**Kick-off: compact hydraulic cylinder with position switches**

Builders of small fixtures and transfer machines need a short, strong axis for clamping and pushing, and their controllers must know when it has reached either end. We will make a compact double-acting hydraulic cylinder on feet, with two position switches, at about 600 a year.

**Performance**
- Stroke 50 mm, at up to 300 mm/s.
- At least 2,000 N pushing and 1,200 N pulling.
- A 2 kg tool may hang on the rod's tip without a guide.
- Supply: mineral oil at 7 MPa and up to 7 l/min, 0 to 60 °C. Every cylinder is proof-tested at 10.5 MPa.
- Chips and coolant mist reach the rod.

**Room and mass**
- With the rod drawn in: 210 mm long, 45 mm wide and 55 mm high above the machine's plate, without hoses and leads.
- At most 750 g without leads.

**Interfaces**
- The plate has four M6 holes, 16 mm apart across the axis and 156 mm along it. The rod's axis lies 27 mm above the plate.
- The tool has an M10 × 1.5 thread, 10 mm deep, and is locked by a nut.
- Hoses come from above, on G 1/8 stud fittings to ISO 1179.
- The controller has 24 V DC inputs.

**Setting and service**
- Each switching point can be set at the machine, from the end of the stroke to 15 mm inward. Only one long side can be reached.
- Air can be let out with the hoses connected.
- A fitter can change a damaged foot without opening the oil side.

We are a hydraulics maker with a general machine shop, sheet-metal work and welding, and the usual suppliers of castings, forgings, mouldings, extrusions, heat treatment, coatings and standard parts.

# The design

**1. Bore and rod from thrust and oil supply**

2,000 N at 7 MPa needs 286 mm², a 19.1 mm bore.
- A 16 mm bore gives only 201 × 7 = 1,407 N.
- A 25 mm bore at 300 mm/s takes 491 × 300 = 147 cm³/s, or 8.8 l/min. The supply gives 7.
- A 20 mm bore gives 314 × 7 = 2,199 N and takes 5.7 l/min.

A 12 mm rod leaves 201 mm² for the return, or 1,407 N, and carries the M10 thread with a shoulder. The drive is direct: no gearing or brake. The machine's valve holds the load.

**2. Filling the 156 mm between the foot bolts**

Gland 24, stroke 50, piston with nut 18, cover spigot 5: the body is 97 mm long. The cover with its bolt heads adds 17, so the feet stand 114 mm apart. Foot holes 21 mm out from each face make 156 mm.

**3. One aluminium block that the switches can see through**

The piston's magnet must work switches outside the wall. Steel would shunt its field, and a steel body of this size would weigh about 0.7 kg by itself. The body is 6061-T6, 30 × 42 mm. A round tube would need added seats for ports, feet and switches; the block gives flat faces for all three.

Between the bore and the open air the thinnest wall is 3.2 mm, beside the front bleeder. The rod side is proof-tested at 16.4 MPa, since a throttled outlet can raise it to 10.9. Taken all round, that gives 16.4 × 10 / 3.2 = 51 MPa, against a yield near 275. Where the port breaks into the hard-coated bore, each stroke loads a notch anew; fatigue there at 10.9 MPa has still to be worked out. The bore is hard anodised and polished for the piston to run in.

**4. A screwed gland at the front**

A bolted front cover would need another set of bolts under the front foot. A gland with an M22 × 1 thread leaves the corners to the foot's screws. Tightened to 20 N m, it is held by about 20 / (0.2 × 0.022) = 4,500 N, twice the thrust that the piston can put on it and above the 16.4 × 201 = 3,300 N of the proof test.

It carries a 15 mm PTFE-lined bush, a U-ring and a wiper against the chips. A stiff 12 mm U-ring is hard to fold into a closed groove, so its housing opens toward the nose and is closed by a brass retainer and snap ring. In the proof test they hold 16.4 × 114 = 1,870 N. On the 13 mm² of groove wall that the ring bears on, this is 144 MPa, against a yield near 275. The U-ring is polyurethane, as nitrile is more easily pressed into the 0.1 mm gap round the rod.

**5. Piston, nut and magnet**

The piston is 7075-T6, clamped to the rod's shoulder by a stainless 303 nut; both are non-magnetic. At 12 N m the nut pulls 12 / (0.2 × 0.008) = 7,500 N, well above the 1,407 N return force. The bonded ring magnet is glued on the nut's hub, 0.2 mm clear of the piston, so the clamping force passes it by.

An O-ring seals the piston both ways in a 3.2 mm groove. Two lip seals would need two grooves and a longer piston. A bronze-filled PTFE ring guides it.

**6. A cover that stays shut when the foot comes off**

Long screws through foot and cover are the simple answer, but loosening them opens the cylinder. Instead, four special bolts hold the cover, and their heads are tapped M5 for the foot's screws. At 5 N m each pulls about 5,000 N, against 10.5 × 314 / 4 = about 825 N from the oil in the proof test. The heads stand 0.2 mm proud and carry the foot.

**7. Feet that stay square**

Each foot is 5 mm steel angle, centred by a 26 mm pilot hole. The screw holes alone would let it twist, so a 3 mm dowel enters a radial slot with 0.05 mm of play.

Thrust above the plate lifts one end with 2,199 × 27 / 156 = 380 N. On a 16 mm lever to the upright this gives 380 × 16 / 125 = 49 MPa. If one foot took the whole thrust at its lower screws, 8 mm above the middle of the sole's thickness, that adds at most 2,199 × 8 / 125 = 141 MPa. Together that is 190 MPa, and S235 yields at 235. But the load reverses with every stroke, and the angle's inner corner is sharp. Its fatigue strength isn't shown and must be calculated before release; if it falls short, the foot needs a radius there or a thicker section.

**8. Switches that slide but cannot drop off**

A groove for a 5.5 mm switch is deeper than the 5 mm wall beside the bore; moved toward a corner, it leaves at best about 2.5 mm to both the bore and the M5 threads, and so thins the pressure wall along the whole groove. So each switch sits in a spring clip, pinched under a clamp bar with two M3 screws. The clip's hook runs in a track in the bar and keeps it captive when the screws are slack. One bar lies above the axis and one below, so both fit side by side.

**9. Oil in, air out**

The front port opens straight into the bore round the gland's neck. The rear one feeds 4 mm ducts, where 94 cm³/s flows at 7.5 m/s. Slots across the gland's and the nut's stop faces let oil reach the covered part of the piston at each end. Each port has a side drilling shut by a 3 mm ball under an M4 set screw; half a turn lets air out.

**Making, at 600 a year**

- Body and cover: milled from flat bar. The year's bodies take only 58 m, too little for a profile of their own.
- Gland, retainer, rod, piston, nut and cover bolts: turned from bar. The rod is ground and hard chromed.
- Feet: sawn from sharp-cornered angle, then machined and blackened.
- Clamp bars: milled from 7075-T6.
- Clips: laser-cut 301 spring strip, bent and curled.
- Label: laser-cut PET film.

**Bought**

- Bush 12 × 14 × 15, polyurethane U-ring 12 × 17 × 4, wiper 12 × 20 × 4/6, snap ring for an 18 mm bore, O-rings, guide ring.
- Magnet 19 × 14 × 5, dowels, balls, screws, rod nut, port plugs.
- Two reed switches, 24 V and 40 mA at most, with two-wire leads: brown to plus, blue to the input. The leads are tied in hanks for delivery.

**Assembly**

1. Press the rear dowel into the body. Fit bush, U-ring, retainer, snap ring, wiper and O-ring to the gland, and screw it in with thread lock. Press in the front dowel.
2. Glue the magnet to the nut. Build the piston on the rod and lock the nut.
3. Push the rod in from the rear, thread first.
4. Fit the cover with its dowel and O-ring, then its bolts, the balls and the bleed screws. Proof-test now, before the feet go on: bleed both sides, leave the rod half out, shut the front port behind a gauge, and press oil in at the rear until the gauge shows 16.4 MPa. The rear side then holds at least 16.4 × 201 / 314 = 10.5 MPa.
5. Screw on both feet with their soles on a flat plate.
6. Add rod nut, switches, bars, label and plugs.

To change a foot, take the cylinder off the plate first, since the mounting bolts' heads stand before the lower foot screws. For the front foot, the tool comes off the rod too.

**Check against the brief**

- Stroke 50 mm: met.
- 300 mm/s from 7 l/min: met on flow, at 5.7 l/min.
- Push 2,000 N, pull 1,200 N: 2,199 and 1,407 N before friction; to be tested.
- 2 kg unguided: to be tested. At full stroke the bush and guide ring are only 10 mm apart between centres, so 20 N at the tip puts 20 × 105 / 10.35 = about 200 N on the guide ring.
- Proof pressure, 10.5 MPa: to be tested on every cylinder, with 16.4 MPa on the rod side.
- Oil at 0 to 60 °C: met by nitrile and polyurethane seals, which stand at least -20 to 80 °C in mineral oil. Chips and mist: wiper fitted, life to be tested.
- Room: met, 183 × 39.7 × 49.9 mm over rod tip, clamp screws and port plugs, within 210 × 45 × 55.
- Mass: met by estimate, 660 g of 750.
- Plate, axis height, tool thread and ports: met, with holes 16 × 156 mm apart, the axis at 27 mm, 20.5 mm of M10 thread for 10 in the tool and 8 in the nut, and G 1/8 ports on top.
- One side within reach: met, the switches and bleed screws share it.
- Switches: 24 V, met. Travel reaches the magnet at both ends and at least 18.8 mm inward: met if the switch senses at the middle of its sleeve, with only 0.8 mm to spare at the rear end. Sensing point, and sensing through the wall: to be tested.
- Bleeding with hoses on: met, except that the rear switch at its outermost setting covers part of the rear bleed screw and must be slid back.
- Foot change without opening the oil side: met at the front. At the rear, to be tested: the foot's screws, tightened to 4 N m, must come out without turning the cover bolts, which hold by 5 N m and thread lock.

Trade-offs:
- There are no cushions; the stroke ends metal to metal. At 300 mm/s a 2 kg tool brings 0.5 × 2 × 0.3² = 0.09 J to the stop, besides the oil's thrust. The resulting load on gland, piston nut and feet is still open; if it is too high, we must add cushions or ask the buyer for slower stroke ends.
- The rod can turn until the machine holds it.
- The O-ring's life as a sliding piston seal is unproven. An endurance run must settle it before release; if it wears too soon, the piston needs a seal made for sliding.
- Throttling the oil that leaves the rod side can raise it to 7 × 314 / 201 = 10.9 MPa, above the 10.5 MPa of the brief's proof test, so users should throttle the inlet. Some will throttle the outlet all the same, so the rod side is laid out for a proof test at 1.5 × 10.9 = 16.4 MPa. The rod seal's life at 10.9 MPa is unproven, and belongs in the same endurance run.
- The feet have only 2 mm of metal on each side of the pilot hole, so the lower screws do most of the work.

design.py (build123d, millimetres) builds the pieces and their assembly, and ends with product, the parts list, where each made piece names the folder of its shop programs. Its other words: bodies: what moves as one, the first standing still; joins: how the copies of a body hold; joints: a tree, each at 0 in the pose drawn; loose: taken away before the rest moves; flexible: thin and springy; stops: copies that meet at the end of a range; cables: drawn only; order: each copy with the way it comes from, and how far; show: about six seconds of the product at work; stands: false if it is held, hung or bolted down; mounted: what a wall, door or bench holds; yearly: how many are made in a year; spec: the ratings, loads, sizes and flows of such a product; drives: what moves each axis; tools: tool points with their payload. Part 1 of 2:

FILE: design.py
"""Mini cylinder on feet: double-acting, bore 20, rod 12, stroke 50, 7 MPa, with two position switches.

The rod points to -x and is drawn right in. x = 0 is the front face of the body.
"""
import math

from build123d import *


# Ratings
ROD_D = 12
BORE, STROKE = 20, 50
PRESSURE = 7  # MPa
PUSH = round(PRESSURE * math.pi / 4 * BORE**2)  # N
PULL = round(PRESSURE * math.pi / 4 * (BORE**2 - ROD_D**2))
ROD_SIDE = round(PRESSURE * PUSH / PULL, 1)  # MPa, when the oil that leaves the rod side is throttled

# Threads: major diameter, pitch, tap drill
M3, M4, M5, M10 = (3, 0.5, 2.5), (4, 0.7, 3.3), (5, 0.8, 4.2), (10, 1.5, 8.5)
M8F, M22F = (8, 1, 7), (22, 1, 21)
PIPE = (9.728, 0.907, 8.7)
POINT = 140  # drill point

# Body
WIDTH, HEIGHT, BODY_L, AXIS_Z, EDGE = 30, 42, 97, 27, 0.3
BOLT_Y, BOLT_Z, BOLT_HOLE = 20, 33, 5.5
BOLT_TAP, BOLT_DRILL = 12.5, 14.5
GLAND_TAP, GLAND_DRILL = 9.5, 11
# The bore is honed oversize; its hard coat closes it to 20 H8, and is then polished to Ra 0.2
BORE_COAT = 0.05
BORE_HONED = BORE + BORE_COAT + 0.01
LEAD_IN, LEAD_ANGLE = 0.5, 30  # cones that ease the seals into the bore
LEAD_L = LEAD_IN / math.tan(math.radians(LEAD_ANGLE))

# Dowels under the axis clock the cover and both feet; each enters a slot that points at the axis, so that only the pilot centres
DOWEL_D, DOWEL_L, DOWEL_Z = 3, 8, -BOLT_Z / 2  # ISO 2338 m6
DOWEL_HOLE, DOWEL_SEAT, DOWEL_DRILL_D, DOWEL_DRILL = 2.98, 5.5, 2.8, 6.2  # reamed for a press fit
DOWEL_SLOT_L, DOWEL_SLOT_W, DOWEL_SLOT_DEPTH = 4, 3.05, 3

# Ports and bleeders; x from the front face of their piece, z from the axis
BODY_PORT_X, COVER_PORT_X = 20, 8
# ISO 1179-1 ports: 8.5 of full thread above the tap's lead, for a stud 8 long that seals on the spot face
PORT_TAP, PORT_DRILL, SPOT_FACE_D, SPOT_FACE_DEPTH = 10.5, 14.5, 15, 0.1
DUCT_D, DUCT_DEPTH = 4, 23.5
BODY_BLEED_Z, COVER_BLEED_Z = 12.5, 8
BLEED_TAP, BLEED_DRILL, BLEED_POINT, BLEED_DUCT, BLEED_DEPTH = 6.4, 7.5, 118, 1.5, 14
BALL_D, BLEED_SCREW_L = 3, 5

# Head cover
COVER_GRIP, RELIEF_W, RELIEF_DEPTH = 14, 9.5, 2.8
COVER_L = COVER_GRIP + RELIEF_DEPTH
BOSS_L, SLEEVE_HOLE, SLEEVE_HOLE_DEPTH = 4, 7, 6  # the rear foot's pilot, and room for the bolts' sleeves
SPIGOT_D, SPIGOT_L, SPIGOT_LAND, COVER_DUCT = 19.92, 5, 1.5, 15.5
RECESS_D, RECESS_DEPTH = 12, 2  # clears the rod's end and lets the oil behind the piston
STATIC_RING, STATIC_ROOT, STATIC_W = (17.5, 1.5), 17.6, 2  # O-ring S18 and its groove

# Cover bolts; their heads stand just proud of the cover, and carry the rear foot
COVER_HEAD_D, COVER_HEAD_H = 9, 3
COVER_BOLT_L, COVER_THREAD_L, SLEEVE_D, SLEEVE_L = 23, 11, 6.7, 5
SLEEVE_TAP, SLEEVE_DRILL, DRIVE_SLOT_W, DRIVE_SLOT_DEPTH = 6.3, 7.5, 1.6, 1.2
SLEEVE_CONE = (SLEEVE_D - M5[0]) / 2 / math.tan(math.radians(LEAD_ANGLE))

# Gland
NOSE_D, NOSE_L = 25.95, 7
NOSE_AF, NOSE_FLAT_L = 24, 4  # six flats for a socket
GLAND_L, GLAND_THREAD_L, GLAND_GROOVE_X, GLAND_NECK_X, NECK_D = 24, 8, 12.5, 16.5, 17.5
GLAND_RELIEF_D, GLAND_RELIEF_W, THROAT_D = 20.5, 2, 12.2
OIL_SLOT_W, OIL_SLOT_DEPTH = 3, 0.5  # across both stop faces, so that the oil reaches the whole piston there
WIPER_D, WIPER_W, WIPER_LIP_L = 20, 4, 2
PACKING_D, PACKING_L, PACKING_X, PACKING_W = 17, 4, 2.5, 4.5
MOUTH_D, RETAINER_PLAY = 18, 0.05  # the rod seal passes the mouth and its groove untouched, and meets its lead-in at x = 0
SNAP_X, SNAP_GROOVE_D, SNAP_GROOVE_W, SNAP_T, SNAP_B, SNAP_GAP = -2, 18.5, 1.3, 1.2, 1.75, 4  # snap ring SB 18 and its groove
RETAINER_X = SNAP_X + SNAP_T
BUSH_D, BUSH_L, BUSH_X = 14, 15, 8.5  # ISO 3547 wrapped bush

# Rod; its x runs from the shoulder that the piston bears on
PISTON_X = GLAND_L + STROKE
ROD_GROUND_D = 11.93  # 12 f7 once chromed
ROD_L, TIP_L, TIP_CHAMFER, TIP_RUN_OUT = 91, 22, 1, 1.5
FLAT_AF, FLAT_L = 10, 5.5
ROD_LEAD, ROD_LEAD_L = 0.6, 1.6
STUB_D, STUB_PLAIN, STUB_L, STUB_RELIEF_D, STUB_RELIEF_W, STUB_CHAMFER = 7.96, 9.5, 18.7, 6.5, 1.5, 0.7
STUB_FILLET = 0.4  # at the shoulder; the chamfer of the piston clears it
NUT_AF, NUT_H = 17, 8  # JIS B 1181 type 1

# Piston and magnet
PISTON_D, PISTON_L, PISTON_BORE = 19.75, 9, 8
WEAR_X, WEAR_W, WEAR_T, WEAR_PLAY = 1.1, 2.5, 1.55, 0.05  # the guide ring, and its play in the bore at full thickness
WEAR_ROOT = BORE - WEAR_PLAY - 2 * WEAR_T
SEAL_X, SEAL_W, SEAL_ROOT, PISTON_RING = 4.7, 3.2, 16, (15.8, 2.4)  # JIS B 2401 P16 and its groove
STUB_RING, STUB_SEAT_D, STUB_SEAT_W = (8, 1), 9.55, 1.3
PISTON_NUT_D, PISTON_NUT_L, PISTON_NUT_AF, HUB_D = 19, 9, 17, 13.9
HUB_BORE, HUB_BORE_L = 8.05, 1  # passes over the end of the rod's plain seat
MAGNET_D, MAGNET_BORE, MAGNET_L, HUB_L = 19, 14, 5, 5.2

# Feet
FOOT_T, FOOT_H, FOOT_L, FOOT_CORNER, PILOT_D = 5, 47.5, 30, 2, 26
FOOT_HOLE, FOOT_HOLE_X, FOOT_HOLE_Y = 6.6, 21, 16  # for M6 bolts
FRONT_SCREW_L, REAR_SCREW_L = 16, 10

# Switches; x from the middle between the two, z from the axis. The front bar is the rear one turned half round.
SWITCHES_X = 59.5
BAR_L, BAR_H, BAR_T, BAR_X, BAR_Z = 41, 7, 6.5, 16, 12
BAR_PAD_W, BAR_PAD_H = 4.2, 0.2  # lower than the tongue that the bar pinches
TRACK_L, TRACK_W, TRACK_DEPTH = 27, 2.5, 4.4
BAR_PITCH, BAR_HOLE = 34, 3.4
BAR_TAP, BAR_DRILL, SEMS_L = 5.5, 7, 12
SEMS_WASHERS, SEMS_HEAD = (0.5, 0.7), 2
SWITCH_D, SWITCH_L, SWITCH_Z = 5.5, 25, 5
FRONT_SWITCH_X, REAR_SWITCH_X = 20.5, 23  # each within 3.5 of the magnet at its end of the stroke
CAP_D, CAP_L, GROMMET_D, GROMMET_L = 5.7, 6, 4.6, 4
CLIP_T, CLIP_W, CLIP_R, CLIP_WRAP = 0.3, 16, 2.73, 255
CLIP_FREE = 10  # degrees that the curl closes further without the switch: 0.26 on its diameter, 30 N at most to push the switch in
CLIP_TONGUE, HOOK_W, HOOK_R, HOOK_WRAP, HOOK_PLAY = 4.5, 4, 1.7, 180, 0.25
HOOK_Y = BAR_Z - SWITCH_Z + TRACK_W / 2 - HOOK_PLAY - CLIP_T - HOOK_R  # where the hook's bend starts

# Label and port plugs
LABEL_L, LABEL_W, LABEL_T, LABEL_X = 47, 19, 0.2, 61
PLUG_D, PLUG_RIM, PLUG_PROUD, PLUG_BORE = 14, 1, 2, 7.5
PLUG_TIP_D, PLUG_SEAT_D, PLUG_NECK_D, PLUG_DEPTH = 8.3, 9, 10.6, 4  # the taper wedges in the crests of the port's thread

BOLTS = [(y * BOLT_Y / 2, z * BOLT_Z / 2) for y, z in ((-1, 1), (1, 1), (1, -1), (-1, -1))]
BAR_SCREWS = [(SWITCHES_X + side * (BAR_X + end * BAR_PITCH / 2), side * BAR_Z) for side in (-1, 1) for end in (-1, 1)]
ON_FACE, UNDER_FACE = (Align.CENTER, Align.CENTER, Align.MIN), (Align.CENTER, Align.CENTER, Align.MAX)


def point_length(d, angle=POINT):
    """Length of the cone that a drill leaves."""
    return d / 2 / math.tan(math.radians(angle / 2))


def half_section(*steps):
    """The half section of a round piece about X, from (x, diameter) corners."""
    with BuildSketch() as section:
        with BuildLine():
            Polyline(*[(x, d / 2) for x, d in steps], close=True)
        make_face()
    return section.sketch


def groove(x, width, d_from, d_to):
    """The half section of a groove or seat about X."""
    return half_section((x, d_from), (x + width, d_from), (x + width, d_to), (x, d_to))


def drilling(d, depth, angle=POINT):
    """The room of a blind hole, from z = 0 down."""
    with BuildPart() as hole:
        with BuildSketch(Plane.XZ):
            Polygon((0, 0), (0, -depth - point_length(d, angle)), (d / 2, -depth), (d / 2, 0), align=None)
        revolve(axis=Axis.Z)
    return hole.part


def tapping(thread, tapped, drilled, angle=POINT):
    """The room of a blind tapped hole, from z = 0 down."""
    core = drilling(thread[2], drilled, angle)
    with BuildPart() as hole:
        add(core)
        Cylinder(thread[0] / 2, tapped, align=UNDER_FACE)
    return hole.part


def dowel_hole():
    """The room of a dowel's reamed seat, from z = 0 down."""
    core = drilling(DOWEL_DRILL_D, DOWEL_DRILL)
    with BuildPart() as hole:
        add(core)
        Cylinder(DOWEL_HOLE / 2, DOWEL_SEAT, align=UNDER_FACE)
        Cone(DOWEL_HOLE / 2, DOWEL_HOLE / 2 + EDGE, EDGE, align=UNDER_FACE)
    return hole.part


def dowel_slot():
    """The room of the slot that a dowel enters, along X and from z = 0 down, with its lead-in."""
    with BuildPart() as slot:
        with BuildSketch():
            SlotOverall(DOWEL_SLOT_L + 2 * EDGE, DOWEL_SLOT_W + 2 * EDGE)
        extrude(amount=-EDGE, taper=45)
        with BuildSketch():
            SlotOverall(DOWEL_SLOT_L, DOWEL_SLOT_W)
        extrude(amount=-DOWEL_SLOT_DEPTH)
    return slot.part


def oilway(x, bleed_z):
    """The room of a spot-faced port in the top face, and of its bleeder from the side."""
    port = tapping(PIPE, PORT_TAP, PORT_DRILL)
    seat, vent = tapping(M4, BLEED_TAP, BLEED_DRILL, BLEED_POINT), drilling(BLEED_DUCT, BLEED_DEPTH)
    with BuildPart() as room:
        with Locations((x, 0, HEIGHT / 2)):
            add(port)
            Cylinder(SPOT_FACE_D / 2, SPOT_FACE_DEPTH, align=UNDER_FACE)
        with Locations(Location((x, -WIDTH / 2, bleed_z), (90, 0, 0))):
            add([seat, vent])
    return room.part


def make_body():
    oil, bolt, screw = oilway(BODY_PORT_X, BODY_BLEED_Z), tapping(M5, BOLT_TAP, BOLT_DRILL), tapping(M3, BAR_TAP, BAR_DRILL)
    dowel, ends = dowel_hole(), ((0, -90), (BODY_L, 90))
    bore = half_section((0, 0), (0, M22F[0]), (GLAND_TAP, M22F[0]), (GLAND_TAP, M22F[2]), (GLAND_DRILL, M22F[2]),
                        (GLAND_DRILL + LEAD_L, BORE), (BODY_L - LEAD_L, BORE), (BODY_L, BORE + 2 * LEAD_IN), (BODY_L, 0))
    with BuildPart() as body:
        with BuildSketch(Plane.YZ):
            Rectangle(WIDTH, HEIGHT)
        extrude(amount=BODY_L)
        chamfer(body.edges().filter_by(Axis.X), EDGE)
        revolve(bore, Axis.X, mode=Mode.SUBTRACT)
        add(oil, mode=Mode.SUBTRACT)
        with Locations(*[Location((x, y, z), (0, turn, 0)) for x, turn in ends for y, z in BOLTS]):
            add(bolt, mode=Mode.SUBTRACT)
        with Locations(*[Location((x, 0, DOWEL_Z), (0, turn, 0)) for x, turn in ends]):
            add(dowel, mode=Mode.SUBTRACT)
        with Locations(*[Location((x, -WIDTH / 2, z), (90, 0, 0)) for x, z in BAR_SCREWS]):
            add(screw, mode=Mode.SUBTRACT)
    return body.part


def make_head_cover():
    oil, riser, duct = oilway(COVER_PORT_X, COVER_BLEED_Z), drilling(DUCT_D, DUCT_DEPTH), drilling(DUCT_D, COVER_DUCT)
    sleeve, dowel, slot = drilling(SLEEVE_HOLE, SLEEVE_HOLE_DEPTH), dowel_hole(), dowel_slot()
    end = COVER_L + BOSS_L
    spigot = half_section((0, 0), (0, SPIGOT_D), (-SPIGOT_L + LEAD_IN, SPIGOT_D), (-SPIGOT_L, SPIGOT_D - 2 * LEAD_IN), (-SPIGOT_L, 0))
    boss = half_section((COVER_L, 0), (COVER_L, NOSE_D), (end - LEAD_IN, NOSE_D), (end, NOSE_D - 2 * LEAD_IN), (end, 0))
    with BuildPart() as cover:
        with BuildSketch(Plane.YZ):
            Rectangle(WIDTH, HEIGHT)
        extrude(amount=COVER_L)
        chamfer(cover.edges().filter_by(Axis.X), EDGE)
        revolve(spigot, Axis.X)
        revolve(boss, Axis.X)
        revolve(groove(-SPIGOT_L + SPIGOT_LAND, STATIC_W, STATIC_ROOT, BORE), Axis.X, mode=Mode.SUBTRACT)
        revolve(groove(-SPIGOT_L, RECESS_DEPTH, 0, RECESS_D), Axis.X, mode=Mode.SUBTRACT)
        with BuildSketch(Plane.YZ.offset(COVER_L)):  # counterbores for the bolts' heads, run out through the corners
            for y, z in BOLTS:
                SlotCenterPoint((y + math.copysign(5, y), z + math.copysign(5, z)), (y, z), RELIEF_W)
        extrude(amount=-RELIEF_DEPTH, mode=Mode.SUBTRACT)
        with BuildSketch(Plane.YZ):
            with Locations(*BOLTS):
                Circle(BOLT_HOLE / 2)
        extrude(amount=COVER_L, mode=Mode.SUBTRACT)
        with Locations(*[Location((COVER_GRIP, y, z), (0, 90, 0)) for y, z in BOLTS]):
            add(sleeve, mode=Mode.SUBTRACT)
        with Locations(Location((COVER_L, 0, DOWEL_Z), (0, 90, 0))):
            add(dowel, mode=Mode.SUBTRACT)
        with Locations(Location((0, 0, DOWEL_Z), (0, -90, 0))):
            add(slot, mode=Mode.SUBTRACT)
        add(oil, mode=Mode.SUBTRACT)
        with Locations((COVER_PORT_X, 0, HEIGHT / 2)):
            add(riser, mode=Mode.SUBTRACT)
        with Locations(Location((-SPIGOT_L, 0, 0), (0, -90, 0))):
            add(duct, mode=Mode.SUBTRACT)
    return cover.part


def make_cover_bolt():
    """Holds the cover by itself; its slotted head is tapped for a screw of the mounting. x = 0 is the face that bears."""
    outline = half_section((-COVER_BOLT_L, 0), (-COVER_BOLT_L, M5[0] - 2 * LEAD_IN), (LEAD_IN - COVER_BOLT_L, M5[0]), (-SLEEVE_L - SLEEVE_CONE, M5[0]),
                           (-SLEEVE_L, SLEEVE_D), (0, SLEEVE_D), (0, COVER_HEAD_D), (COVER_HEAD_H, COVER_HEAD_D), (COVER_HEAD_H, 0))
    hole = tapping(M5, SLEEVE_TAP, SLEEVE_DRILL)
    with BuildPart() as bolt:
        revolve(outline, Axis.X)
        with Locations(Location((COVER_HEAD_H, 0, 0), (0, 90, 0))):
            add(hole, mode=Mode.SUBTRACT)
        with BuildSketch(Plane.YZ.offset(COVER_HEAD_H)):  # slot for the driver
            Rectangle(2 * COVER_HEAD_D, DRIVE_SLOT_W)
        extrude(amount=-DRIVE_SLOT_DEPTH, mode=Mode.SUBTRACT)
    return bolt.part


def make_gland():
    """A ring screwed in by a fine thread, which ends before its O-ring and the port. The rod seal's housing is open toward the nose."""
    outside = half_section((-NOSE_L, THROAT_D), (-NOSE_L, NOSE_D - 2 * LEAD_IN), (-NOSE_L + LEAD_IN, NOSE_D), (0, NOSE_D), (0, M22F[0]),
                           (GLAND_THREAD_L - M22F[1], M22F[0]), (GLAND_THREAD_L, SPIGOT_D), (GLAND_NECK_X - EDGE, SPIGOT_D),
                           (GLAND_NECK_X, SPIGOT_D - 2 * EDGE), (GLAND_NECK_X, NECK_D), (GLAND_L, NECK_D), (GLAND_L, THROAT_D))
    seat = half_section((BUSH_X, 0), (BUSH_X, BUSH_D), (GLAND_L - LEAD_IN, BUSH_D), (GLAND_L, BUSH_D + LEAD_IN), (GLAND_L, 0))
    wiper_x, floor_x = WIPER_W - NOSE_L, PACKING_X + PACKING_W
    housing = half_section((-NOSE_L, 0), (-NOSE_L, WIPER_D + 2 * EDGE), (EDGE - NOSE_L, WIPER_D), (wiper_x, WIPER_D), (wiper_x, MOUTH_D + 2 * EDGE),
                           (wiper_x + EDGE, MOUTH_D), (0, MOUTH_D), (LEAD_L, PACKING_D), (floor_x, PACKING_D), (floor_x, 0))
    with BuildPart() as gland:
        revolve(outside, Axis.X)
        for cut in (seat, housing,
                    groove(0, GLAND_RELIEF_W, GLAND_RELIEF_D, NOSE_D),  # thread relief
                    groove(GLAND_GROOVE_X, STATIC_W, STATIC_ROOT, BORE),  # O-ring
                    groove(SNAP_X, SNAP_GROOVE_W, 0, SNAP_GROOVE_D)):  # snap ring
            revolve(cut, Axis.X, mode=Mode.SUBTRACT)
        with BuildSketch(Plane.YZ.offset(-NOSE_L)):  # flats
            Circle(NOSE_D)
            RegularPolygon(NOSE_AF / 2, 6, major_radius=False, rotation=90, mode=Mode.SUBTRACT)
        extrude(amount=NOSE_FLAT_L, mode=Mode.SUBTRACT)
        with BuildSketch(Plane.YZ.offset(GLAND_L)):  # oil slot
            Rectangle(OIL_SLOT_W, BORE)
        extrude(amount=-OIL_SLOT_DEPTH, mode=Mode.SUBTRACT)
    return gland.part


def make_seal_retainer():
    """Backs the rod seal and bears on the snap ring; its cone stops on the gland's lead-in. x is the gland's."""
    flange, pilot = MOUTH_D - 2 * RETAINER_PLAY, PACKING_D - RETAINER_PLAY
    outline = half_section((RETAINER_X, THROAT_D + 2 * EDGE), (RETAINER_X, flange), (0, flange), (LEAD_L - RETAINER_PLAY, pilot), (PACKING_X, pilot),
                           (PACKING_X, THROAT_D), (RETAINER_X + EDGE, THROAT_D))
    with BuildPart() as retainer:
        revolve(outline, Axis.X)
    return retainer.part


def make_rod():
    tip, flat_end = -ROD_L - TIP_L, FLAT_L - ROD_L
    ramp = (ROD_D - FLAT_AF) / 2 / math.tan(math.radians(LEAD_ANGLE))
    outline = half_section((tip, 0), (tip, M10[0] - 2 * TIP_CHAMFER), (tip + TIP_CHAMFER, M10[0]), (-ROD_L, M10[0]),
                           (-ROD_L, ROD_GROUND_D - 2 * ROD_LEAD), (-ROD_L + ROD_LEAD_L, ROD_GROUND_D), (0, ROD_GROUND_D),
                           (0, STUB_D), (STUB_PLAIN, STUB_D), (STUB_PLAIN, M8F[0]), (STUB_L - STUB_CHAMFER, M8F[0]),
                           (STUB_L, M8F[0] - 2 * STUB_CHAMFER), (STUB_L, 0))
    with BuildPart() as rod:
        revolve(outline, Axis.X)
        shoulder = rod.edges().filter_by(GeomType.CIRCLE).filter_by_position(Axis.X, -EDGE, EDGE)
        fillet(shoulder.sort_by(SortBy.RADIUS)[0], STUB_FILLET)
        with BuildSketch():  # thread relief, with a full radius
            with Locations((STUB_PLAIN + STUB_RELIEF_W / 2, STUB_RELIEF_D / 2 + STUB_RELIEF_W)):
                SlotOverall(2 * STUB_RELIEF_W, STUB_RELIEF_W, rotation=90)
        revolve(axis=Axis.X, mode=Mode.SUBTRACT)
        with BuildSketch(Plane.XZ):  # spanner flats; they end in ramps that the seal's lip rides over
            Polygon((-ROD_L, FLAT_AF / 2), (flat_end, FLAT_AF / 2), (flat_end + ramp, ROD_D / 2), (-ROD_L, ROD_D / 2), align=None)
            mirror(about=Plane.XZ)
        extrude(amount=ROD_D / 2, both=True, mode=Mode.SUBTRACT)
    return rod.part


def make_piston():
    """Non-magnetic, like its nut. It bears on the rod's whole shoulder; the O-ring that seals it to the rod lies at its back, under the nut."""
    with BuildPart() as piston:
        revolve(groove(0, PISTON_L, PISTON_BORE, PISTON_D), Axis.X)
        for cut in (groove(WEAR_X, WEAR_W, WEAR_ROOT, BORE), groove(SEAL_X, SEAL_W, SEAL_ROOT, BORE),
                    groove(PISTON_L - STUB_SEAT_W, STUB_SEAT_W, 0, STUB_SEAT_D)):
            revolve(cut, Axis.X, mode=Mode.SUBTRACT)
        chamfer(piston.faces().sort_by(Axis.X)[0].inner_wires()[0].edges(), STUB_FILLET)
        front, *_, back = piston.faces().sort_by(Axis.X)
        chamfer(front.outer_wire().edges() + back.edges(), EDGE)
    return piston.part


def make_piston_nut():
    """Clamps the piston to the rod's shoulder and carries the magnet on its hub; fitted with thread lock."""
    outline = half_section((HUB_BORE_L, M8F[0]), (HUB_BORE_L, HUB_BORE), (0, HUB_BORE), (0, HUB_D - 2 * EDGE), (EDGE, HUB_D), (HUB_L, HUB_D), (HUB_L, PISTON_NUT_D),
                           (PISTON_NUT_L - LEAD_IN, PISTON_NUT_D), (PISTON_NUT_L, PISTON_NUT_D - 2 * LEAD_IN), (PISTON_NUT_L, M8F[0]))
    with BuildPart() as nut:
        revolve(outline, Axis.X)
        with BuildSketch(Plane.YZ):  # spanner flats
            Circle(PISTON_NUT_D)
            Rectangle(PISTON_NUT_AF, 2 * PISTON_NUT_D, mode=Mode.SUBTRACT)
        extrude(amount=PISTON_NUT_L, mode=Mode.SUBTRACT)
        with BuildSketch(Plane.YZ.offset(PISTON_NUT_L)):  # oil slot
            Rectangle(OIL_SLOT_W, BORE)
        extrude(amount=-OIL_SLOT_DEPTH, mode=Mode.SUBTRACT)
    return nut.part


def make_foot():
    """An angle; the origin is the middle of its heel, the toe points to +x."""
    slot = dowel_slot()
    with BuildPart() as foot:
        with BuildSketch(Plane.XZ):
            Polygon((0, 0), (FOOT_L, 0), (FOOT_L, FOOT_T), (FOOT_T, FOOT_T), (FOOT_T, FOOT_H), (0, FOOT_H), align=None)
        extrude(amount=WIDTH / 2, both=True)
        fillet(foot.edges().filter_by(Axis.X).group_by(Axis.Z)[-1], FOOT_CORNER)
        fillet(foot.edges().filter_by(Axis.Y).group_by(Axis.Z)[0].sort_by(Axis.X)[0], FOOT_CORNER)  # heel
        with BuildSketch(Plane.YZ):
            with Locations((0, AXIS_Z)):
                Circle(PILOT_D / 2)
                with Locations(*BOLTS):
                    Circle(BOLT_HOLE / 2)
        extrude(amount=FOOT_T, mode=Mode.SUBTRACT)
        chamfer(foot.faces().sort_by(Axis.X)[0].edges().filter_by(GeomType.CIRCLE), EDGE)
        with Locations(Location((0, 0, AXIS_Z + DOWEL_Z), (0, -90, 0))):
            add(slot, mode=Mode.SUBTRACT)
        with BuildSketch():
            with Locations((FOOT_HOLE_X, -FOOT_HOLE_Y / 2), (FOOT_HOLE_X, FOOT_HOLE_Y / 2)):
                Circle(FOOT_HOLE / 2)
        extrude(amount=FOOT_T, mode=Mode.SUBTRACT)
    return foot.part


def make_clamp_bar():
    """Stands on a pad under each screw and pinches the clip's tongue between them; the clip's hook runs in its track."""
    with BuildPart() as bar:
        with BuildSketch():
            Rectangle(BAR_L, BAR_H)
            with GridLocations(BAR_PITCH, 0, 2, 1):
                Circle(BAR_HOLE / 2, mode=Mode.SUBTRACT)
        extrude(amount=BAR_T)
        chamfer(bar.edges().group_by(Axis.Z)[-1], EDGE)
        with BuildSketch():
            Rectangle(BAR_L, BAR_H)
            Rectangle(BAR_L, BAR_PAD_W, mode=Mode.SUBTRACT)
            Rectangle(TRACK_L, BAR_H)
        extrude(amount=BAR_PAD_H, mode=Mode.SUBTRACT)
        with BuildSketch():
            SlotOverall(TRACK_L, TRACK_W)
        extrude(amount=TRACK_DEPTH, mode=Mode.SUBTRACT)
    return bar.part


def make_switch_clip():
    """The tongue lies on z = 0 toward +y and slides under the clamp bar, where its hook keeps it captive; the curl grips the switch."""
    centre = (0, CLIP_T + CLIP_R)
    with BuildPart() as clip:
        with BuildSketch(Plane.YZ):
            with BuildLine():
                inner = CenterArc(centre, CLIP_R, -90, -CLIP_WRAP)
                outer = CenterArc(centre, CLIP_R + CLIP_T, -90, -CLIP_WRAP)
                Line(inner @ 1, outer @ 1)
                Polyline(inner @ 0, (CLIP_TONGUE, CLIP_T), (CLIP_TONGUE, 0), outer @ 0)
            make_face()
        extrude(amount=CLIP_W / 2, both=True)
        with BuildSketch(Plane.YZ):  # hook; its back and its tip run along the two walls of the track
            with BuildLine():
                inner = CenterArc((HOOK_Y, CLIP_T + HOOK_R), HOOK_R, -90, HOOK_WRAP)
                outer = CenterArc((HOOK_Y, CLIP_T + HOOK_R), HOOK_R + CLIP_T, -90, HOOK_WRAP)
                Line(inner @ 1, outer @ 1)
                Polyline(inner @ 0, (CLIP_TONGUE, CLIP_T), (CLIP_TONGUE, 0), outer @ 0)
            make_face()
        extrude(amount=HOOK_W / 2, both=True)
    return clip.part


def make_label():
    with BuildPart() as label:
        with BuildSketch():
            Rectangle(LABEL_L, LABEL_W)
        extrude(amount=LABEL_T)
    return label.part


# Bought parts

def make_switch():
    with BuildPart() as switch:
        revolve(groove(-SWITCH_L / 2, SWITCH_L, 0, SWITCH_D), Axis.X)
        chamfer(switch.edges().filter_by(GeomType.CIRCLE), EDGE)
    return switch.part


def make_switch_cap():
    with BuildPart() as cap:
        revolve(groove(SWITCH_L / 2, CAP_L, 0, CAP_D), Axis.X)
        fillet(cap.edges().filter_by(GeomType.CIRCLE).sort_by(Axis.X)[-1], 1)
    return cap.part


def make_grommet():
    with BuildPart() as grommet:
        revolve(groove(-SWITCH_L / 2 - GROMMET_L, GROMMET_L, 0, GROMMET_D), Axis.X)
        chamfer(grommet.edges().filter_by(GeomType.CIRCLE).sort_by(Axis.X)[0], EDGE)
    return grommet.part


def make_ring(bore, outside, length):
    with BuildPart() as ring:
        revolve(groove(0, length, bore, outside), Axis.X)
    return ring.part


def make_wear_ring():
    with BuildPart() as ring:
        revolve(groove(0.05, WEAR_W - 0.1, WEAR_ROOT, WEAR_ROOT + 2 * WEAR_T), Axis.X)
        Box(2 * WEAR_W, 1, BORE, align=ON_FACE, mode=Mode.SUBTRACT)  # split
    return ring.part


def make_snap_ring():
    """As it sits in its groove, sprung outward; a pick lifts it out by the slanted ends."""
    with BuildPart() as ring:
        revolve(groove(0, SNAP_T, SNAP_GROOVE_D - 2 * SNAP_B, SNAP_GROOVE_D), Axis.X)
        with BuildSketch(Plane.YZ):
            with Locations((0, (SNAP_GROOVE_D - SNAP_B) / 2)):
                Trapezoid(2 * SNAP_GAP, 2 * SNAP_B, 50, rotation=180)
        extrude(amount=SNAP_T, mode=Mode.SUBTRACT)
    return ring.part


def make_dowel():
    with BuildPart() as dowel:
        Cylinder(DOWEL_D / 2, DOWEL_L, align=ON_FACE)
        chamfer(dowel.edges().filter_by(GeomType.CIRCLE), EDGE)
    return dowel.part


def make_o_ring(bore, cord):
    with BuildPart() as ring:
        Torus((bore + cord) / 2, cord / 2)
    return ring.part


def make_rod_packing():
    """A U-ring, open toward the oil; its lips are drawn free, a little into rod and groove."""
    section = half_section((0, ROD_D + 0.1), (PACKING_L - 0.6, ROD_D - 0.6), (PACKING_L, ROD_D), (PACKING_L, ROD_D + 1.2),
                           (PACKING_L / 2, ROD_D + 2.2), (PACKING_L / 2, PACKING_D - 2.2), (PACKING_L, PACKING_D - 1.2),
                           (PACKING_L, PACKING_D), (PACKING_L - 0.6, PACKING_D + 0.5), (0, PACKING_D - 0.1))
    with BuildPart() as packing:
        revolve(section, Axis.X)
    return packing.part


def make_wiper():
    """Its cased foot is pressed into the nose from x = 0; its lip leans out onto the rod."""
    section = half_section((0, WIPER_D + 0.1), (WIPER_W, WIPER_D + 0.1), (WIPER_W, ROD_D + 1), (0.5, ROD_D + 1),
                           (-WIPER_LIP_L, ROD_D - 0.5), (-WIPER_LIP_L, ROD_D + 1.2), (0, ROD_D + 3))
    with BuildPart() as wiper:
        revolve(section, Axis.X)
    return wiper.part


def make_rod_nut():
    """Chamfered on the side toward the cylinder."""
    blank = half_section((0, M10[0]), (0, NUT_AF + 3), (NUT_H - 0.9, NUT_AF + 3), (NUT_H, NUT_AF - 0.2), (NUT_H, M10[0]))
    with BuildPart() as nut:
        with BuildSketch(Plane.YZ):
            RegularPolygon(NUT_AF / 2, 6, major_radius=False)
        extrude(amount=NUT_H)
        revolve(blank, Axis.X, mode=Mode.INTERSECT)
    return nut.part


def make_cap_screw(length):
    """ISO 4762 M5."""
    with BuildPart() as screw:
        Cylinder(4.25, 5, align=ON_FACE)
        Cylinder(M5[0] / 2, length, align=UNDER_FACE)
        ends = screw.edges().filter_by(GeomType.CIRCLE).sort_by(Axis.Z)
        chamfer([ends[0], ends[-1]], 0.5)
        with BuildSketch(Plane.XY.offset(5)):
            RegularPolygon(2, 6, major_radius=False)
        extrude(amount=-2.75, mode=Mode.SUBTRACT)
    return screw.part


def make_bleed_screw():
    """ISO 4026 M4."""
    with BuildPart() as screw:
        Cylinder(M4[0] / 2, BLEED_SCREW_L, align=UNDER_FACE)
        chamfer(screw.edges().sort_by(Axis.Z)[0], 0.5)
        with BuildSketch():
            RegularPolygon(1, 6, major_radius=False)
        extrude(amount=-2, mode=Mode.SUBTRACT)
    return screw.part


def make_ball():
    with BuildPart() as ball:
        Sphere(BALL_D / 2)
    return ball.part


def make_clamp_screw():
    """JIS B 1188 M3: a pan head with a captive spring washer and plain washer; z = 0 is the face that bears."""
    (plain, spring), head = SEMS_WASHERS, SEMS_HEAD
    with BuildPart() as screw:
        with Locations((0, 0, plain + spring)):
            Cylinder(2.75, head, align=ON_FACE)
            fillet(screw.edges().sort_by(Axis.Z)[-1], 1.1)
            Cylinder(M3[0] / 2, SEMS_L, align=UNDER_FACE)
            Cylinder(2.6, spring, align=UNDER_FACE)
        Cylinder(3.1, plain, align=ON_FACE)
        chamfer(screw.edges().sort_by(Axis.Z)[0], EDGE)
        for plane in (Plane.XZ, Plane.YZ):  # cross recess
            with BuildSketch(plane):
                with Locations((0, plain + spring + head)):
                    Polygon((-1.6, 0), (-0.5, -1.6), (0.5, -1.6), (1.6, 0), align=None)
            extrude(amount=0.35, both=True, mode=Mode.SUBTRACT)
    return screw.part


def make_port_plug():
    """A tapered cup that sticks in the port until the pipe goes on; its neck seats on the port's edge. z = 0 is the spot face."""
    under, neck, seat = PLUG_PROUD - PLUG_RIM, (PLUG_NECK_D - PIPE[0]) / 2, (PLUG_SEAT_D - PIPE[0]) / 2
    with BuildPart() as plug:
        with BuildSketch(Plane.XZ):
            Polygon((0, -PLUG_DEPTH), (PLUG_TIP_D / 2, -PLUG_DEPTH), (PLUG_SEAT_D / 2, seat), (PLUG_NECK_D / 2, neck), (PLUG_NECK_D / 2, under), (PLUG_D / 2, under),
                    (PLUG_D / 2, PLUG_PROUD), (PLUG_BORE / 2, PLUG_PROUD), ((PLUG_BORE + PLUG_TIP_D - PLUG_SEAT_D) / 2, PLUG_RIM - PLUG_DEPTH),
                    (0, PLUG_RIM - PLUG_DEPTH), align=None)
        revolve(axis=Axis.Z)
        chamfer(plug.edges().group_by(Axis.Z)[-1], EDGE)
    return plug.part


# Places
def on_axis(x, turn=0):
    return Location((x, 0, AXIS_Z), (0, turn, 0))


def on_side(x, z, out=0):
    """On the switch side, with z of the piece pointing out of it."""
    return Location((x, -WIDTH / 2 - out, AXIS_Z + z), (90, 0, 0))

REAR_X, TIP_X, TOP_Z = BODY_L + COVER_GRIP + COVER_HEAD_H, PISTON_X - ROD_L - TIP_L, AXIS_Z + HEIGHT / 2
PISTON_NUT_X = PISTON_X + PISTON_L
DOWELS_X = (DOWEL_SEAT - DOWEL_L, BODY_L - DOWEL_SEAT, BODY_L + COVER_L - DOWEL_SEAT)
PORTS_X = (BODY_PORT_X, BODY_L + COVER_PORT_X)
BLEEDERS = list(zip(PORTS_X, (BODY_BLEED_Z, COVER_BLEED_Z)))
BALL_DEPTH = BLEED_DRILL + point_length(M4[2], BLEED_POINT) - BALL_D / 2 / math.sin(math.radians(BLEED_POINT / 2))
REAR_SET = on_side(SWITCHES_X, 0)
FRONT_SET = REAR_SET * Rot(0, 0, 180)
CLIPS = [FRONT_SET * Pos(FRONT_SWITCH_X, SWITCH_Z), REAR_SET * Pos(REAR_SWITCH_X, SWITCH_Z)]
FRONT_SWITCH, REAR_SWITCH = (place * Pos(0, 0, CLIP_T + CLIP_R) for place in CLIPS)

if __name__ == "__main__":
    foot, cover_bolt, bar, clip, plug = make_foot(), make_cover_bolt(), make_clamp_bar(), make_switch_clip(), make_port_plug()
    switch, cap, grommet = make_switch(), make_switch_cap(), make_grommet()
    front_screw, rear_screw, clamp_screw = make_cap_screw(FRONT_SCREW_L), make_cap_screw(REAR_SCREW_L), make_clamp_screw()
    static_ring, bleed_screw, ball, dowel = make_o_ring(*STATIC_RING), make_bleed_screw(), make_ball(), make_dowel()
    assembly = Compound(children=[
        on_axis(0) * make_body(),  # Body-1
        on_axis(BODY_L) * make_head_cover(),  # Head cover-1
        on_axis(0) * make_gland(),  # Gland-1
        on_axis(BUSH_X) * make_ring(ROD_D, BUSH_D + 0.04, BUSH_L),  # Rod bush-1
        on_axis(PACKING_X) * make_rod_packing(),  # Rod seal-1
        on_axis(0) * make_seal_retainer(),  # Seal retainer-1
        on_axis(SNAP_X) * make_snap_ring(),  # Snap ring-1
        on_axis(-NOSE_L) * make_wiper(),  # Wiper-1
        on_axis(GLAND_GROOVE_X + STATIC_W / 2, 90) * static_ring,  # End O-ring-1
        on_axis(BODY_L - SPIGOT_L + SPIGOT_LAND + STATIC_W / 2, 90) * static_ring,  # End O-ring-2
        on_axis(PISTON_X) * make_rod(),  # Piston rod-1
        on_axis(PISTON_X) * make_piston(),  # Piston-1
        on_axis(PISTON_NUT_X - STUB_SEAT_W / 2, 90) * make_o_ring(*STUB_RING),  # Rod O-ring-1
        on_axis(PISTON_X + WEAR_X) * make_wear_ring(),  # Wear ring-1
        on_axis(PISTON_X + SEAL_X + SEAL_W / 2, 90) * make_o_ring(*PISTON_RING),  # Piston seal-1
        on_axis(PISTON_NUT_X + HUB_L - MAGNET_L) * make_ring(MAGNET_BORE, MAGNET_D, MAGNET_L),  # Magnet-1
        on_axis(PISTON_NUT_X) * make_piston_nut(),  # Piston nut-1
        on_axis(PISTON_X - ROD_L - TIP_RUN_OUT - NUT_H) * make_rod_nut(),  # Rod nut-1
        Location((0, 0, 0), (0, 0, 180)) * foot,  # Foot-1
        Location((REAR_X, 0, 0)) * foot,  # Foot-2
        *[Location((BODY_L + COVER_GRIP, y, AXIS_Z + z)) * cover_bolt for y, z in BOLTS],  # Cover bolt
        *[Location((x, 0, AXIS_Z + DOWEL_Z), (0, 90, 0)) * dowel for x in DOWELS_X],  # Dowel
        *[Location((-FOOT_T, y, AXIS_Z + z), (0, -90, 0)) * front_screw for y, z in BOLTS],  # Front screw
        *[Location((REAR_X + FOOT_T, y, AXIS_Z + z), (0, 90, 0)) * rear_screw for y, z in BOLTS],  # Rear screw
        *[on_side(x, z, -BALL_DEPTH) * ball for x, z in BLEEDERS],  # Bleed ball
        *[on_side(x, z, BLEED_SCREW_L + BALL_D / 2 - BALL_DEPTH) * bleed_screw for x, z in BLEEDERS],  # Bleed screw
        *[place * Pos(BAR_X, BAR_Z) * bar for place in (FRONT_SET, REAR_SET)],  # Clamp bar
        *[on_side(x, z, BAR_T) * clamp_screw for x, z in BAR_SCREWS],  # Clamp screw
        *[place * clip for place in CLIPS],  # Switch clip
        FRONT_SWITCH * switch,  # Front switch-1
        FRONT_SWITCH * cap,  # Front switch cap-1
        FRONT_SWITCH * grommet,  # Front switch grommet-1
        REAR_SWITCH * switch,  # Rear switch-1
        REAR_SWITCH * cap,  # Rear switch cap-1
        REAR_SWITCH * grommet,  # Rear switch grommet-1
        Location((LABEL_X, 0, TOP_Z)) * make_label(),  # Label-1
        *[Location((x, 0, TOP_Z - SPOT_FACE_DEPTH)) * plug for x in PORTS_X],  # Port plug
    ])

# Leads. Each is wound to a hank of six turns. On the -x side of the tie the turns lie in one bundle, given by its middle line
# (x, y, z, half width); on the +x side they fan out in loops of their own.
LEAD_D, CORE_D, STRAND_D, TIE_D = 3.4, 1.3, 0.8, 1.5
BUNDLE_R, BUNDLE_TWIST, BARED = 3.6, 180, 10
UPPER_HANK = {
    "start": [(57, -20, 31), (49, -26, 28), (42, -35, 25), (34, -46, 22), (25, -52, 21), (15, -51, 21), (-8, -29, 23), (-32, -20, 17)],
    "joins_bundle_at": 3,
    "bundle": [(14, -57, 24, 3.6), (-8, -45, 19, 3.6), (-32, -30, 14, 4), (-53, -16, 11, 5), (-74, 5, 8, 5), (-94, 26, 6, 7),
               (-114, 32, 7, 8), (-133, 25, 9, 7), (-141, 4, 14, 6), (-133, -17, 17, 6), (-117, -31, 19, 8), (-97, -40, 19, 10),
               (-73, -46, 18, 8), (-44, -51, 18, 6), (-16, -57, 19, 4), (9, -65, 19, 3.6)],
    "loops": [
        [(39, -67, 19), (83, -70, 17), (118, -69, 11), (150, -65, 7), (165, -69, 17), (163, -75, 34),
         (142, -77, 43), (106, -74, 39), (68, -72, 32), (40, -66, 28)],
        [(42, -66, 15), (85, -66, 14), (118, -63, 11), (147, -60, 7), (162, -65, 16), (160, -73, 31),
         (134, -79, 40), (104, -78, 37), (65, -78, 34), (36, -72, 33)],
        [(39, -70, 16), (73, -72, 14), (103, -73, 8), (128, -73, 14), (129, -81, 34), (106, -86, 41),
         (76, -81, 31), (41, -70, 30)],
        [(35, -75, 16), (69, -77, 16), (102, -75, 12), (121, -80, 20), (121, -88, 36), (99, -93, 44),
         (73, -88, 36), (38, -77, 25)],
        [(34, -80, 20), (66, -86, 17), (99, -86, 15), (128, -88, 17), (140, -95, 26), (137, -103, 41),
         (116, -104, 50), (86, -98, 46), (58, -90, 36), (36, -73, 27)],
        [(35, -76, 20), (66, -85, 21), (98, -87, 19), (122, -90, 21), (133, -99, 30), (130, -107, 43),
         (110, -108, 51), (84, -102, 46), (55, -95, 38), (31, -86, 33)],
    ],
    "end": [(13, -71, 31), (2, -54, 29), (-10, -33, 22), (-27, -22, 10), (-48, -21, 4), (-74, -23, 10), (-97, -23, 17), (-116, -22, 23)],
}
LOWER_HANK = {
    "start": [(73, -20, 21), (79, -27, 18), (77, -44, 11), (53, -53, 10), (32, -56, 10)],
    "joins_bundle_at": 0,
    "bundle": [(9, -59, 7, 3.6), (-23, -55, 6, 4), (-52, -49, 6, 5), (-76, -34, 6, 5), (-99, -17, 7, 5), (-124, -10, 6, 6),
               (-146, -16, 6, 7), (-157, -34, 7, 5), (-150, -54, 8, 5), (-132, -66, 7, 6), (-106, -73, 6, 7), (-75, -73, 6, 6),
               (-44, -70, 7, 5), (-17, -69, 9, 4), (7, -69, 8, 3.6)],
    "loops": [
        [(54, -63, 6), (101, -55, 4), (141, -40, 4), (157, -32, 13), (161, -26, 26), (153, -22, 40),
         (128, -23, 47), (101, -27, 42), (76, -36, 29), (48, -47, 19), (26, -55, 13)],
        [(54, -68, 11), (95, -57, 8), (128, -45, 8), (145, -35, 16), (152, -27, 30), (147, -26, 47),
         (123, -37, 54), (93, -45, 42), (69, -50, 28), (47, -56, 18), (27, -60, 12)],
        [(57, -64, 2), (94, -51, 3), (126, -40, 3), (145, -29, 9), (150, -22, 21), (143, -20, 35),
         (120, -26, 43), (97, -35, 40), (76, -41, 28), (55, -46, 12), (29, -58, 6)],
        [(54, -69, 4), (103, -58, 3), (134, -50, 11), (144, -44, 21), (143, -37, 33), (131, -33, 41),
         (116, -34, 41), (97, -39, 34), (76, -46, 23), (55, -56, 11), (31, -61, 3)],
        [(51, -61, 9), (88, -49, 3), (111, -39, 3), (134, -25, 4), (142, -16, 16), (136, -14, 30),
         (115, -23, 37), (95, -32, 32), (76, -38, 21), (55, -46, 8), (30, -55, 3)],
        [(48, -60, 13), (78, -56, 8), (100, -45, 6), (110, -32, 10), (107, -22, 18), (92, -19, 25),
         (74, -25, 27), (56, -34, 26), (41, -46, 22), (26, -56, 17)],
    ],
    "end": [(5, -62, 12), (-21, -61, 11), (-53, -62, 5), (-76, -60, 3), (-98, -55, 4)],
}


def headings(points):
    """The way that a smooth curve takes through each of the points."""
    steps = [(Vector(b) - Vector(a)).normalized() for a, b in zip(points, points[1:])]
    return [(a + b).normalized() for a, b in zip(steps[:1] + steps, steps + steps[-1:])]


def level_across(way):
    return way.cross(Vector(0, 0, 1)).normalized()


def cable(d, finish, points, starts_on="cylinder"):
    bodies = [starts_on] * 2 + ["cylinder"] * (len(points) - 2)
    through = [[body, [round(v, 2) for v in p], [round(v, 3) for v in way]] for body, p, way in zip(bodies, points, headings(points))]
    return {"d": d, "finish": finish, "through": through}


def lead(switch_body, switch_place, hank):
    """From the switch's grommet through all turns of its hank; each turn lies one place further round the bundle."""
    points = [(switch_place * Pos(-SWITCH_L / 2 - GROMMET_L - out, 0, 0)).position for out in (0, 3)] + hank["start"]
    middle = [Vector(station[:3]) for station in hank["bundle"]]
    ways = headings(middle)
    for turn, loop in enumerate(hank["loops"]):
        for k in range(0 if turn else hank["joins_bundle_at"], len(middle)):
            angle = math.radians(360 * turn / len(hank["loops"]) + BUNDLE_TWIST * k / (len(middle) - 1))
            across, half_width = level_across(ways[k]), hank["bundle"][k][3]
            points.append(middle[k] + across * half_width * math.cos(angle) + across.cross(ways[k]) * BUNDLE_R * math.sin(angle))
        points += loop
    return cable(LEAD_D, "#a2a2aa plastic", points + hank["end"], switch_body)


def cores(hank, length, droop):
    """The brown and the blue core where the sheath is stripped, each with its bared end."""
    end, way, found = Vector(hank["end"][-1]), headings(hank["end"])[-1], []
    for side, finish in ((1, "#4a2a22 plastic"), (-1, "#1d3f8f plastic")):
        root = end + level_across(way) * side * CORE_D / 2
        points = [root, root + way * length / 2, root + way * length - Vector(0, 0, droop)]
        found += [cable(CORE_D, finish, points), cable(STRAND_D, "tin", [points[-1], points[-1] + headings(points)[-1] * BARED])]
    return found


def twist_tie(hank):
    """Two turns of coated wire round both sides of the hank."""
    far, near = Vector(hank["bundle"][0][:3]), Vector(hank["bundle"][-1][:3])
    across = (far - near).normalized()
    along, radius, points = level_across(across), BUNDLE_R + (LEAD_D + TIE_D) / 2, []
    for k in range(17):
        angle = math.radians(45 * (k + 0.5))
        round_about = across * math.cos(angle) + along.cross(across) * math.sin(angle)
        points.append((far if math.cos(angle) > 0 else near) + round_about * radius + along * 1.4 * TIE_D * (k / 8 - 1))
    return cable(TIE_D, "white plastic", points)


def copies(name, count):
    return [f"{name}-{k + 1}" for k in range(count)]


def thread(size, male, start, end):
    return {"male": male, "d": size[0], "pitch": size[1], "from": list(start), "to": list(end)}


def setting(end, number, x, outward):
    """A switch's slide along its bar, until the hook meets either round end of the track."""
    half = (TRACK_L - TRACK_W - HOOK_W) / 2 + math.sqrt(HOOK_PLAY * (TRACK_W - HOOK_PLAY))
    return {"name": f"{end} setting", "type": "slide", "on": "cylinder", "moves": f"{end} switch", "at": list(CLIPS[number - 1].position), "axis": outward,
            "range": [BAR_X - half - x, BAR_X + half - x], "holds_by": [f"Clamp bar-{number}", f"Switch clip-{number}"]}


FRONT_UNIT = "cylinder reed switch 24 V 40 mA, with 2-wire lead, green cap"
REAR_UNIT = "cylinder reed switch 24 V 40 mA, with 2-wire lead, red cap"
FRONT, BACK, SIDE, ABOVE = [-1, 0, 0], [1, 0, 0], [0, -1, 0], [0, 0, 1]
PLUG_LIFT = 20
SETTINGS = [setting("front", 1, FRONT_SWITCH_X, FRONT), setting("rear", 2, REAR_SWITCH_X, BACK)]

product = {
    "name": "Mini cylinder 20 x 50 on feet, with two position switches",
    "yearly": 600,
    "pieces": {
        "Body": {"folder": "body", "material": "aluminium 6061-T6", "finish": "#98938a anodised aluminium",
                 "threads": [thread(M22F, False, (0, 0, 0), (GLAND_TAP, 0, 0)),
                             *[thread(M5, False, (BODY_L, y, z), (BODY_L - BOLT_TAP, y, z)) for y, z in BOLTS]]},
        "Head cover": {"folder": "head_cover", "material": "aluminium 6061-T6", "finish": "#b9b9b5 anodised aluminium"},
        "Gland": {"folder": "gland", "material": "aluminium 6061-T6", "finish": "#b9b9b5 anodised aluminium",
                  "threads": [thread(M22F, True, (GLAND_RELIEF_W, 0, 0), (GLAND_THREAD_L, 0, 0))]},
        "Piston rod": {"folder": "piston_rod", "material": "steel C45", "finish": "chrome",
                       "threads": [thread(M8F, True, (STUB_PLAIN + STUB_RELIEF_W, 0, 0), (STUB_L, 0, 0)),
                                   thread(M10, True, (-ROD_L - TIP_L, 0, 0), (-ROD_L - TIP_RUN_OUT, 0, 0))]},
        "Seal retainer": {"folder": "seal_retainer", "material": "brass C360", "finish": "brass"},
        "Piston": {"folder": "piston", "material": "aluminium 7075-T6", "finish": "aluminium"},
        "Piston nut": {"folder": "piston_nut", "material": "stainless steel 303", "finish": "stainless steel",
                       "threads": [thread(M8F, False, (HUB_BORE_L, 0, 0), (PISTON_NUT_L, 0, 0))]},
        "Foot": {"folder": "foot", "material": "mild steel S235", "finish": "blackened steel"},
        "Cover bolt": {"folder": "cover_bolt", "material": "alloy steel 42CrMo4", "finish": "blackened steel",
                       "threads": [thread(M5, True, (-COVER_BOLT_L, 0, 0), (COVER_THREAD_L - COVER_BOLT_L, 0, 0)),
                                   thread(M5, False, (COVER_HEAD_H, 0, 0), (COVER_HEAD_H - SLEEVE_TAP, 0, 0))]},
        "Clamp bar": {"folder": "clamp_bar", "material": "aluminium 7075-T6", "finish": "#b9b9b5 anodised aluminium"},
        "Switch clip": {"folder": "switch_clip", "material": "stainless spring steel 301", "finish": "stainless steel", "flexible": True},
        "Label": {"folder": "label", "material": "PET", "finish": "#e4e6f4 plastic"},
        "Rod bush": {"bought": "wrapped plain bush 12 x 14 x 15, PTFE-lined bronze, ISO 3547", "material": "phosphor bronze", "finish": "bronze", "grams": 5},
        "Rod seal": {"bought": "U-ring rod seal 12 x 17 x 4, polyurethane, for 16.4 MPa in the proof test", "material": "rubber PU", "finish": "black rubber", "grams": 0.5},
        "Wiper": {"bought": "cased rod wiper 12 x 20 x 4/6, NBR 90", "material": "rubber NBR", "finish": "black rubber", "grams": 1.5},
        "Snap ring": {"bought": "snap ring SB 18, a circlip without lugs for an 18 bore", "material": "spring steel", "finish": "blackened steel", "flexible": True, "grams": 0.7},
        "Dowel": {"bought": f"ISO2338 {DOWEL_D}x{DOWEL_L}"},
        "End O-ring": {"bought": "ORING 17.5x1.5", "material": "rubber NBR"},
        "Rod O-ring": {"bought": "ORING 8x1", "material": "rubber NBR"},
        "Piston seal": {"bought": "ORING 15.8x2.4", "material": "rubber NBR"},  # 90 Shore A, as are the other O-rings
        "Wear ring": {"bought": "split piston guide ring 20 x 16.9 x 2.5, bronze-filled PTFE", "material": "PTFE", "finish": "brown plastic", "flexible": True, "grams": 0.6},
        "Magnet": {"bought": "ring magnet 19 x 14 x 5, bonded NdFeB, magnetised along its axis", "finish": "dark grey paint", "grams": 4},
        "Rod nut": {"bought": "hexagon nut M10, JIS B 1181 type 1, 17 across flats", "material": "mild steel S235", "finish": "zinc steel", "grams": 11,
                    "threads": [thread(M10, False, (0, 0, 0), (NUT_H, 0, 0))]},
        "Front screw": {"bought": f"ISO4762 M5x{FRONT_SCREW_L}", "finish": "blackened steel"},
        "Rear screw": {"bought": f"ISO4762 M5x{REAR_SCREW_L}", "finish": "blackened steel"},
        "Bleed ball": {"bought": f"BALL {BALL_D}"},
        "Bleed screw": {"bought": f"ISO4026 M4x{BLEED_SCREW_L}", "finish": "blackened steel"},
        "Clamp screw": {"bought": f"pan head screw M3x{SEMS_L} with captive washers, JIS B 1188", "material": "cold-heading steel C10C", "finish": "zinc steel", "grams": 1.1,
                        "threads": [thread(M3, True, (0, 0, 0), (0, 0, sum(SEMS_WASHERS) - SEMS_L))]},
        "Front switch": {"bought": FRONT_UNIT, "finish": "nickel", "grams": 2.5},
        "Front switch cap": {"bought": FRONT_UNIT, "finish": "#14702a plastic", "grams": 0.2},
        "Front switch grommet": {"bought": FRONT_UNIT, "finish": "#a9a9b1 plastic", "grams": 0.1},
        "Rear switch": {"bought": REAR_UNIT, "finish": "nickel", "grams": 2.5},
        "Rear switch cap": {"bought": REAR_UNIT, "finish": "#8e2a24 plastic", "grams": 0.2},
        "Rear switch grommet": {"bought": REAR_UNIT, "finish": "#8e2a24 plastic", "grams": 0.1},
        "Port plug": {"bought": "tapered dust plug for a 1/8 port", "material": "LDPE", "finish": "#d6d6d8 plastic", "grams": 0.3},
    },
    "bodies": {
        "cylinder": ["Body-1"],  # the bleed screws are shut; half a turn opens them, and the air leaves along their threads
        # The rod nut is run back as delivered; in use it is turned up against the tool to lock it
        "rod": ["Piston rod-1", "Piston-1", "Rod O-ring-1", "Wear ring-1", "Piston seal-1", "Magnet-1", "Piston nut-1", "Rod nut-1"],
        "front switch": ["Switch clip-1", "Front switch-1", "Front switch cap-1", "Front switch grommet-1"],
        "rear switch": ["Switch clip-2", "Rear switch-1", "Rear switch cap-1", "Rear switch grommet-1"],
        "front plug": ["Port plug-1"],
        "rear plug": ["Port plug-2"],
    },
    "joins": [["Rod bush-1", "Gland-1", "press"], ["Wiper-1", "Gland-1", "press"], ["Label-1", "Body-1", "glue"], ["Magnet-1", "Piston nut-1", "glue"],
              ["Dowel-1", "Body-1", "press"], ["Dowel-2", "Body-1", "press"], ["Dowel-3", "Head cover-1", "press"],
              ["Gland-1", "Body-1", "glue"], ["Piston nut-1", "Piston rod-1", "glue"],  # thread lock that a spanner undoes; the threads carry the load
              ["Switch clip-1", "Front switch-1", "clamp"], ["Switch clip-2", "Rear switch-1", "clamp"],
              *[[f"{end} switch-1", f"{end} switch {part}-1", "glue"] for end in ("Front", "Rear") for part in ("cap", "grommet")]],  # bought potted as one
    "joints": [
        # The rod is also free to spin until the driven machine holds it
        {"name": "stroke", "type": "slide", "on": "cylinder", "moves": "rod", "at": [BUSH_X + BUSH_L / 2, 0, AXIS_Z], "axis": FRONT, "range": [0, STROKE]},
        # A switch slides only once its bar's two screws are slackened
        *SETTINGS,
        *[{"name": plug_body, "type": "slide", "on": "cylinder", "moves": plug_body, "at": [x, 0, TOP_Z], "axis": ABOVE, "range": [0, PLUG_LIFT], "loose": True}
          for plug_body, x in zip(("front plug", "rear plug"), PORTS_X)]],
    "stops": [{"joint": "stroke", "at": 0, "between": ["Piston nut-1", "Head cover-1"]},
              {"joint": "stroke", "at": STROKE, "between": ["Piston-1", "Gland-1"]},
              *[{"joint": slide["name"], "at": end, "between": slide["holds_by"]} for slide in SETTINGS for end in slide["range"]]],
    # The drive gives PULL going in and PUSH going out, both without a time limit
    "drives": [{"joint": "stroke", "by": ["Body-1", "Piston-1"], "rated": PULL, "peak": PUSH, "speed": 300}],
    "tools": [{"on": "Piston rod-1", "at": [TIP_X, 0, AXIS_Z], "payload_kg": 2}],  # an estimate of what may hang on the rod unguided
    # Oil: 7 MPa, up to 5.7 l/min, from the machine's four-way valve; the cover's port drives the rod out, the body's port drives it in.
    # Rail: 24 V DC from the machine's controller, which has the fuse; 40 mA at most through each switch; brown to plus, blue to an input.
    # Front switch: input "rod out", by the lead of the lower hank. Rear switch: input "rod in", by the lead of the upper hank.
    "cables": [lead("front switch", FRONT_SWITCH, LOWER_HANK), lead("rear switch", REAR_SWITCH, UPPER_HANK),
               *cores(LOWER_HANK, 28, 1.5), *cores(UPPER_HANK, 14, 0),  # open ends for the machine's terminals
               twist_tie(LOWER_HANK), twist_tie(UPPER_HANK)],
    "order": [
        {"put": ["Body-1"]},
        {"put": ["Dowel-2"], "from": BACK, "travel": 10},
        {"group": "gland", "steps": [
            {"put": ["Gland-1"]},
            {"put": ["Rod bush-1"], "from": BACK, "travel": 20},
            {"put": ["Rod seal-1"], "from": FRONT, "travel": 20},  # oiled, and pushed straight in
            {"put": ["Seal retainer-1"], "from": FRONT, "travel": 15},
            {"put": ["Snap ring-1"], "from": FRONT, "travel": 10},  # through a fitting cone that stands in the wiper's seat
            {"put": ["Wiper-1"], "from": FRONT, "travel": 10},
            {"put": ["End O-ring-1"], "from": BACK, "travel": 15}]},
        {"put": ["@gland"], "from": FRONT, "travel": 30},  # 20 N m by a socket, with low-strength thread lock
        {"put": ["Dowel-1"], "from": FRONT, "travel": 15},
        {"group": "magnet", "steps": [{"put": ["Piston nut-1"]}, {"put": ["Magnet-1"], "from": FRONT, "travel": 10}]},
        {"group": "rod", "steps": [
            {"put": ["Piston rod-1"]},
            {"put": ["Piston-1"], "from": BACK, "travel": 22},
            {"put": ["Rod O-ring-1"], "from": BACK, "travel": 15},
            {"put": ["Wear ring-1"], "from": BACK, "travel": 22},  # sprung open at its split
            {"put": ["Piston seal-1"], "from": BACK, "travel": 18},
            {"put": ["@magnet"], "from": BACK, "travel": 15}]},  # 12 N m, with thread lock: 7.5 kN, 150 MPa on the shoulder
        {"put": ["@rod"], "from": BACK, "travel": 140},
        {"group": "cover", "steps": [
            {"put": ["Head cover-1"]},
            {"put": ["Dowel-3"], "from": BACK, "travel": 12},
            {"put": ["End O-ring-2"], "from": FRONT, "travel": 8}]},
        {"put": ["@cover"], "from": BACK, "travel": 10},
        {"put": copies("Cover bolt", 4), "from": BACK, "travel": 35},  # 5 N m, with thread lock
        {"put": copies("Bleed ball", 2), "from": SIDE, "travel": 12},
        {"put": copies("Bleed screw", 2), "from": SIDE, "travel": 10},  # the cylinder is now shut, and is tested without its feet: 10.5 MPa behind the piston, 16.4 on the rod side
        {"put": ["Foot-2"], "from": BACK, "travel": 10},
        {"put": ["Foot-1"], "from": FRONT, "travel": 45},
        {"put": copies("Rear screw", 4), "from": BACK, "travel": 15},  # 4 N m, with both soles on a flat plate
        {"put": copies("Front screw", 4), "from": FRONT, "travel": 20},  # likewise
        {"put": ["Rod nut-1"], "from": FRONT, "travel": 25},
        {"group": "front switch", "steps": [
            {"put": ["Switch clip-1"]},
            {"put": ["Front switch-1", "Front switch cap-1", "Front switch grommet-1"], "from": FRONT, "travel": 30}]},
        {"put": ["@front switch"], "from": SIDE, "travel": 15},
        {"group": "rear switch", "steps": [
            {"put": ["Switch clip-2"]},
            {"put": ["Rear switch-1", "Rear switch cap-1", "Rear switch grommet-1"], "from": BACK, "travel": 30}]},
        {"put": ["@rear switch"], "from": SIDE, "travel": 15},
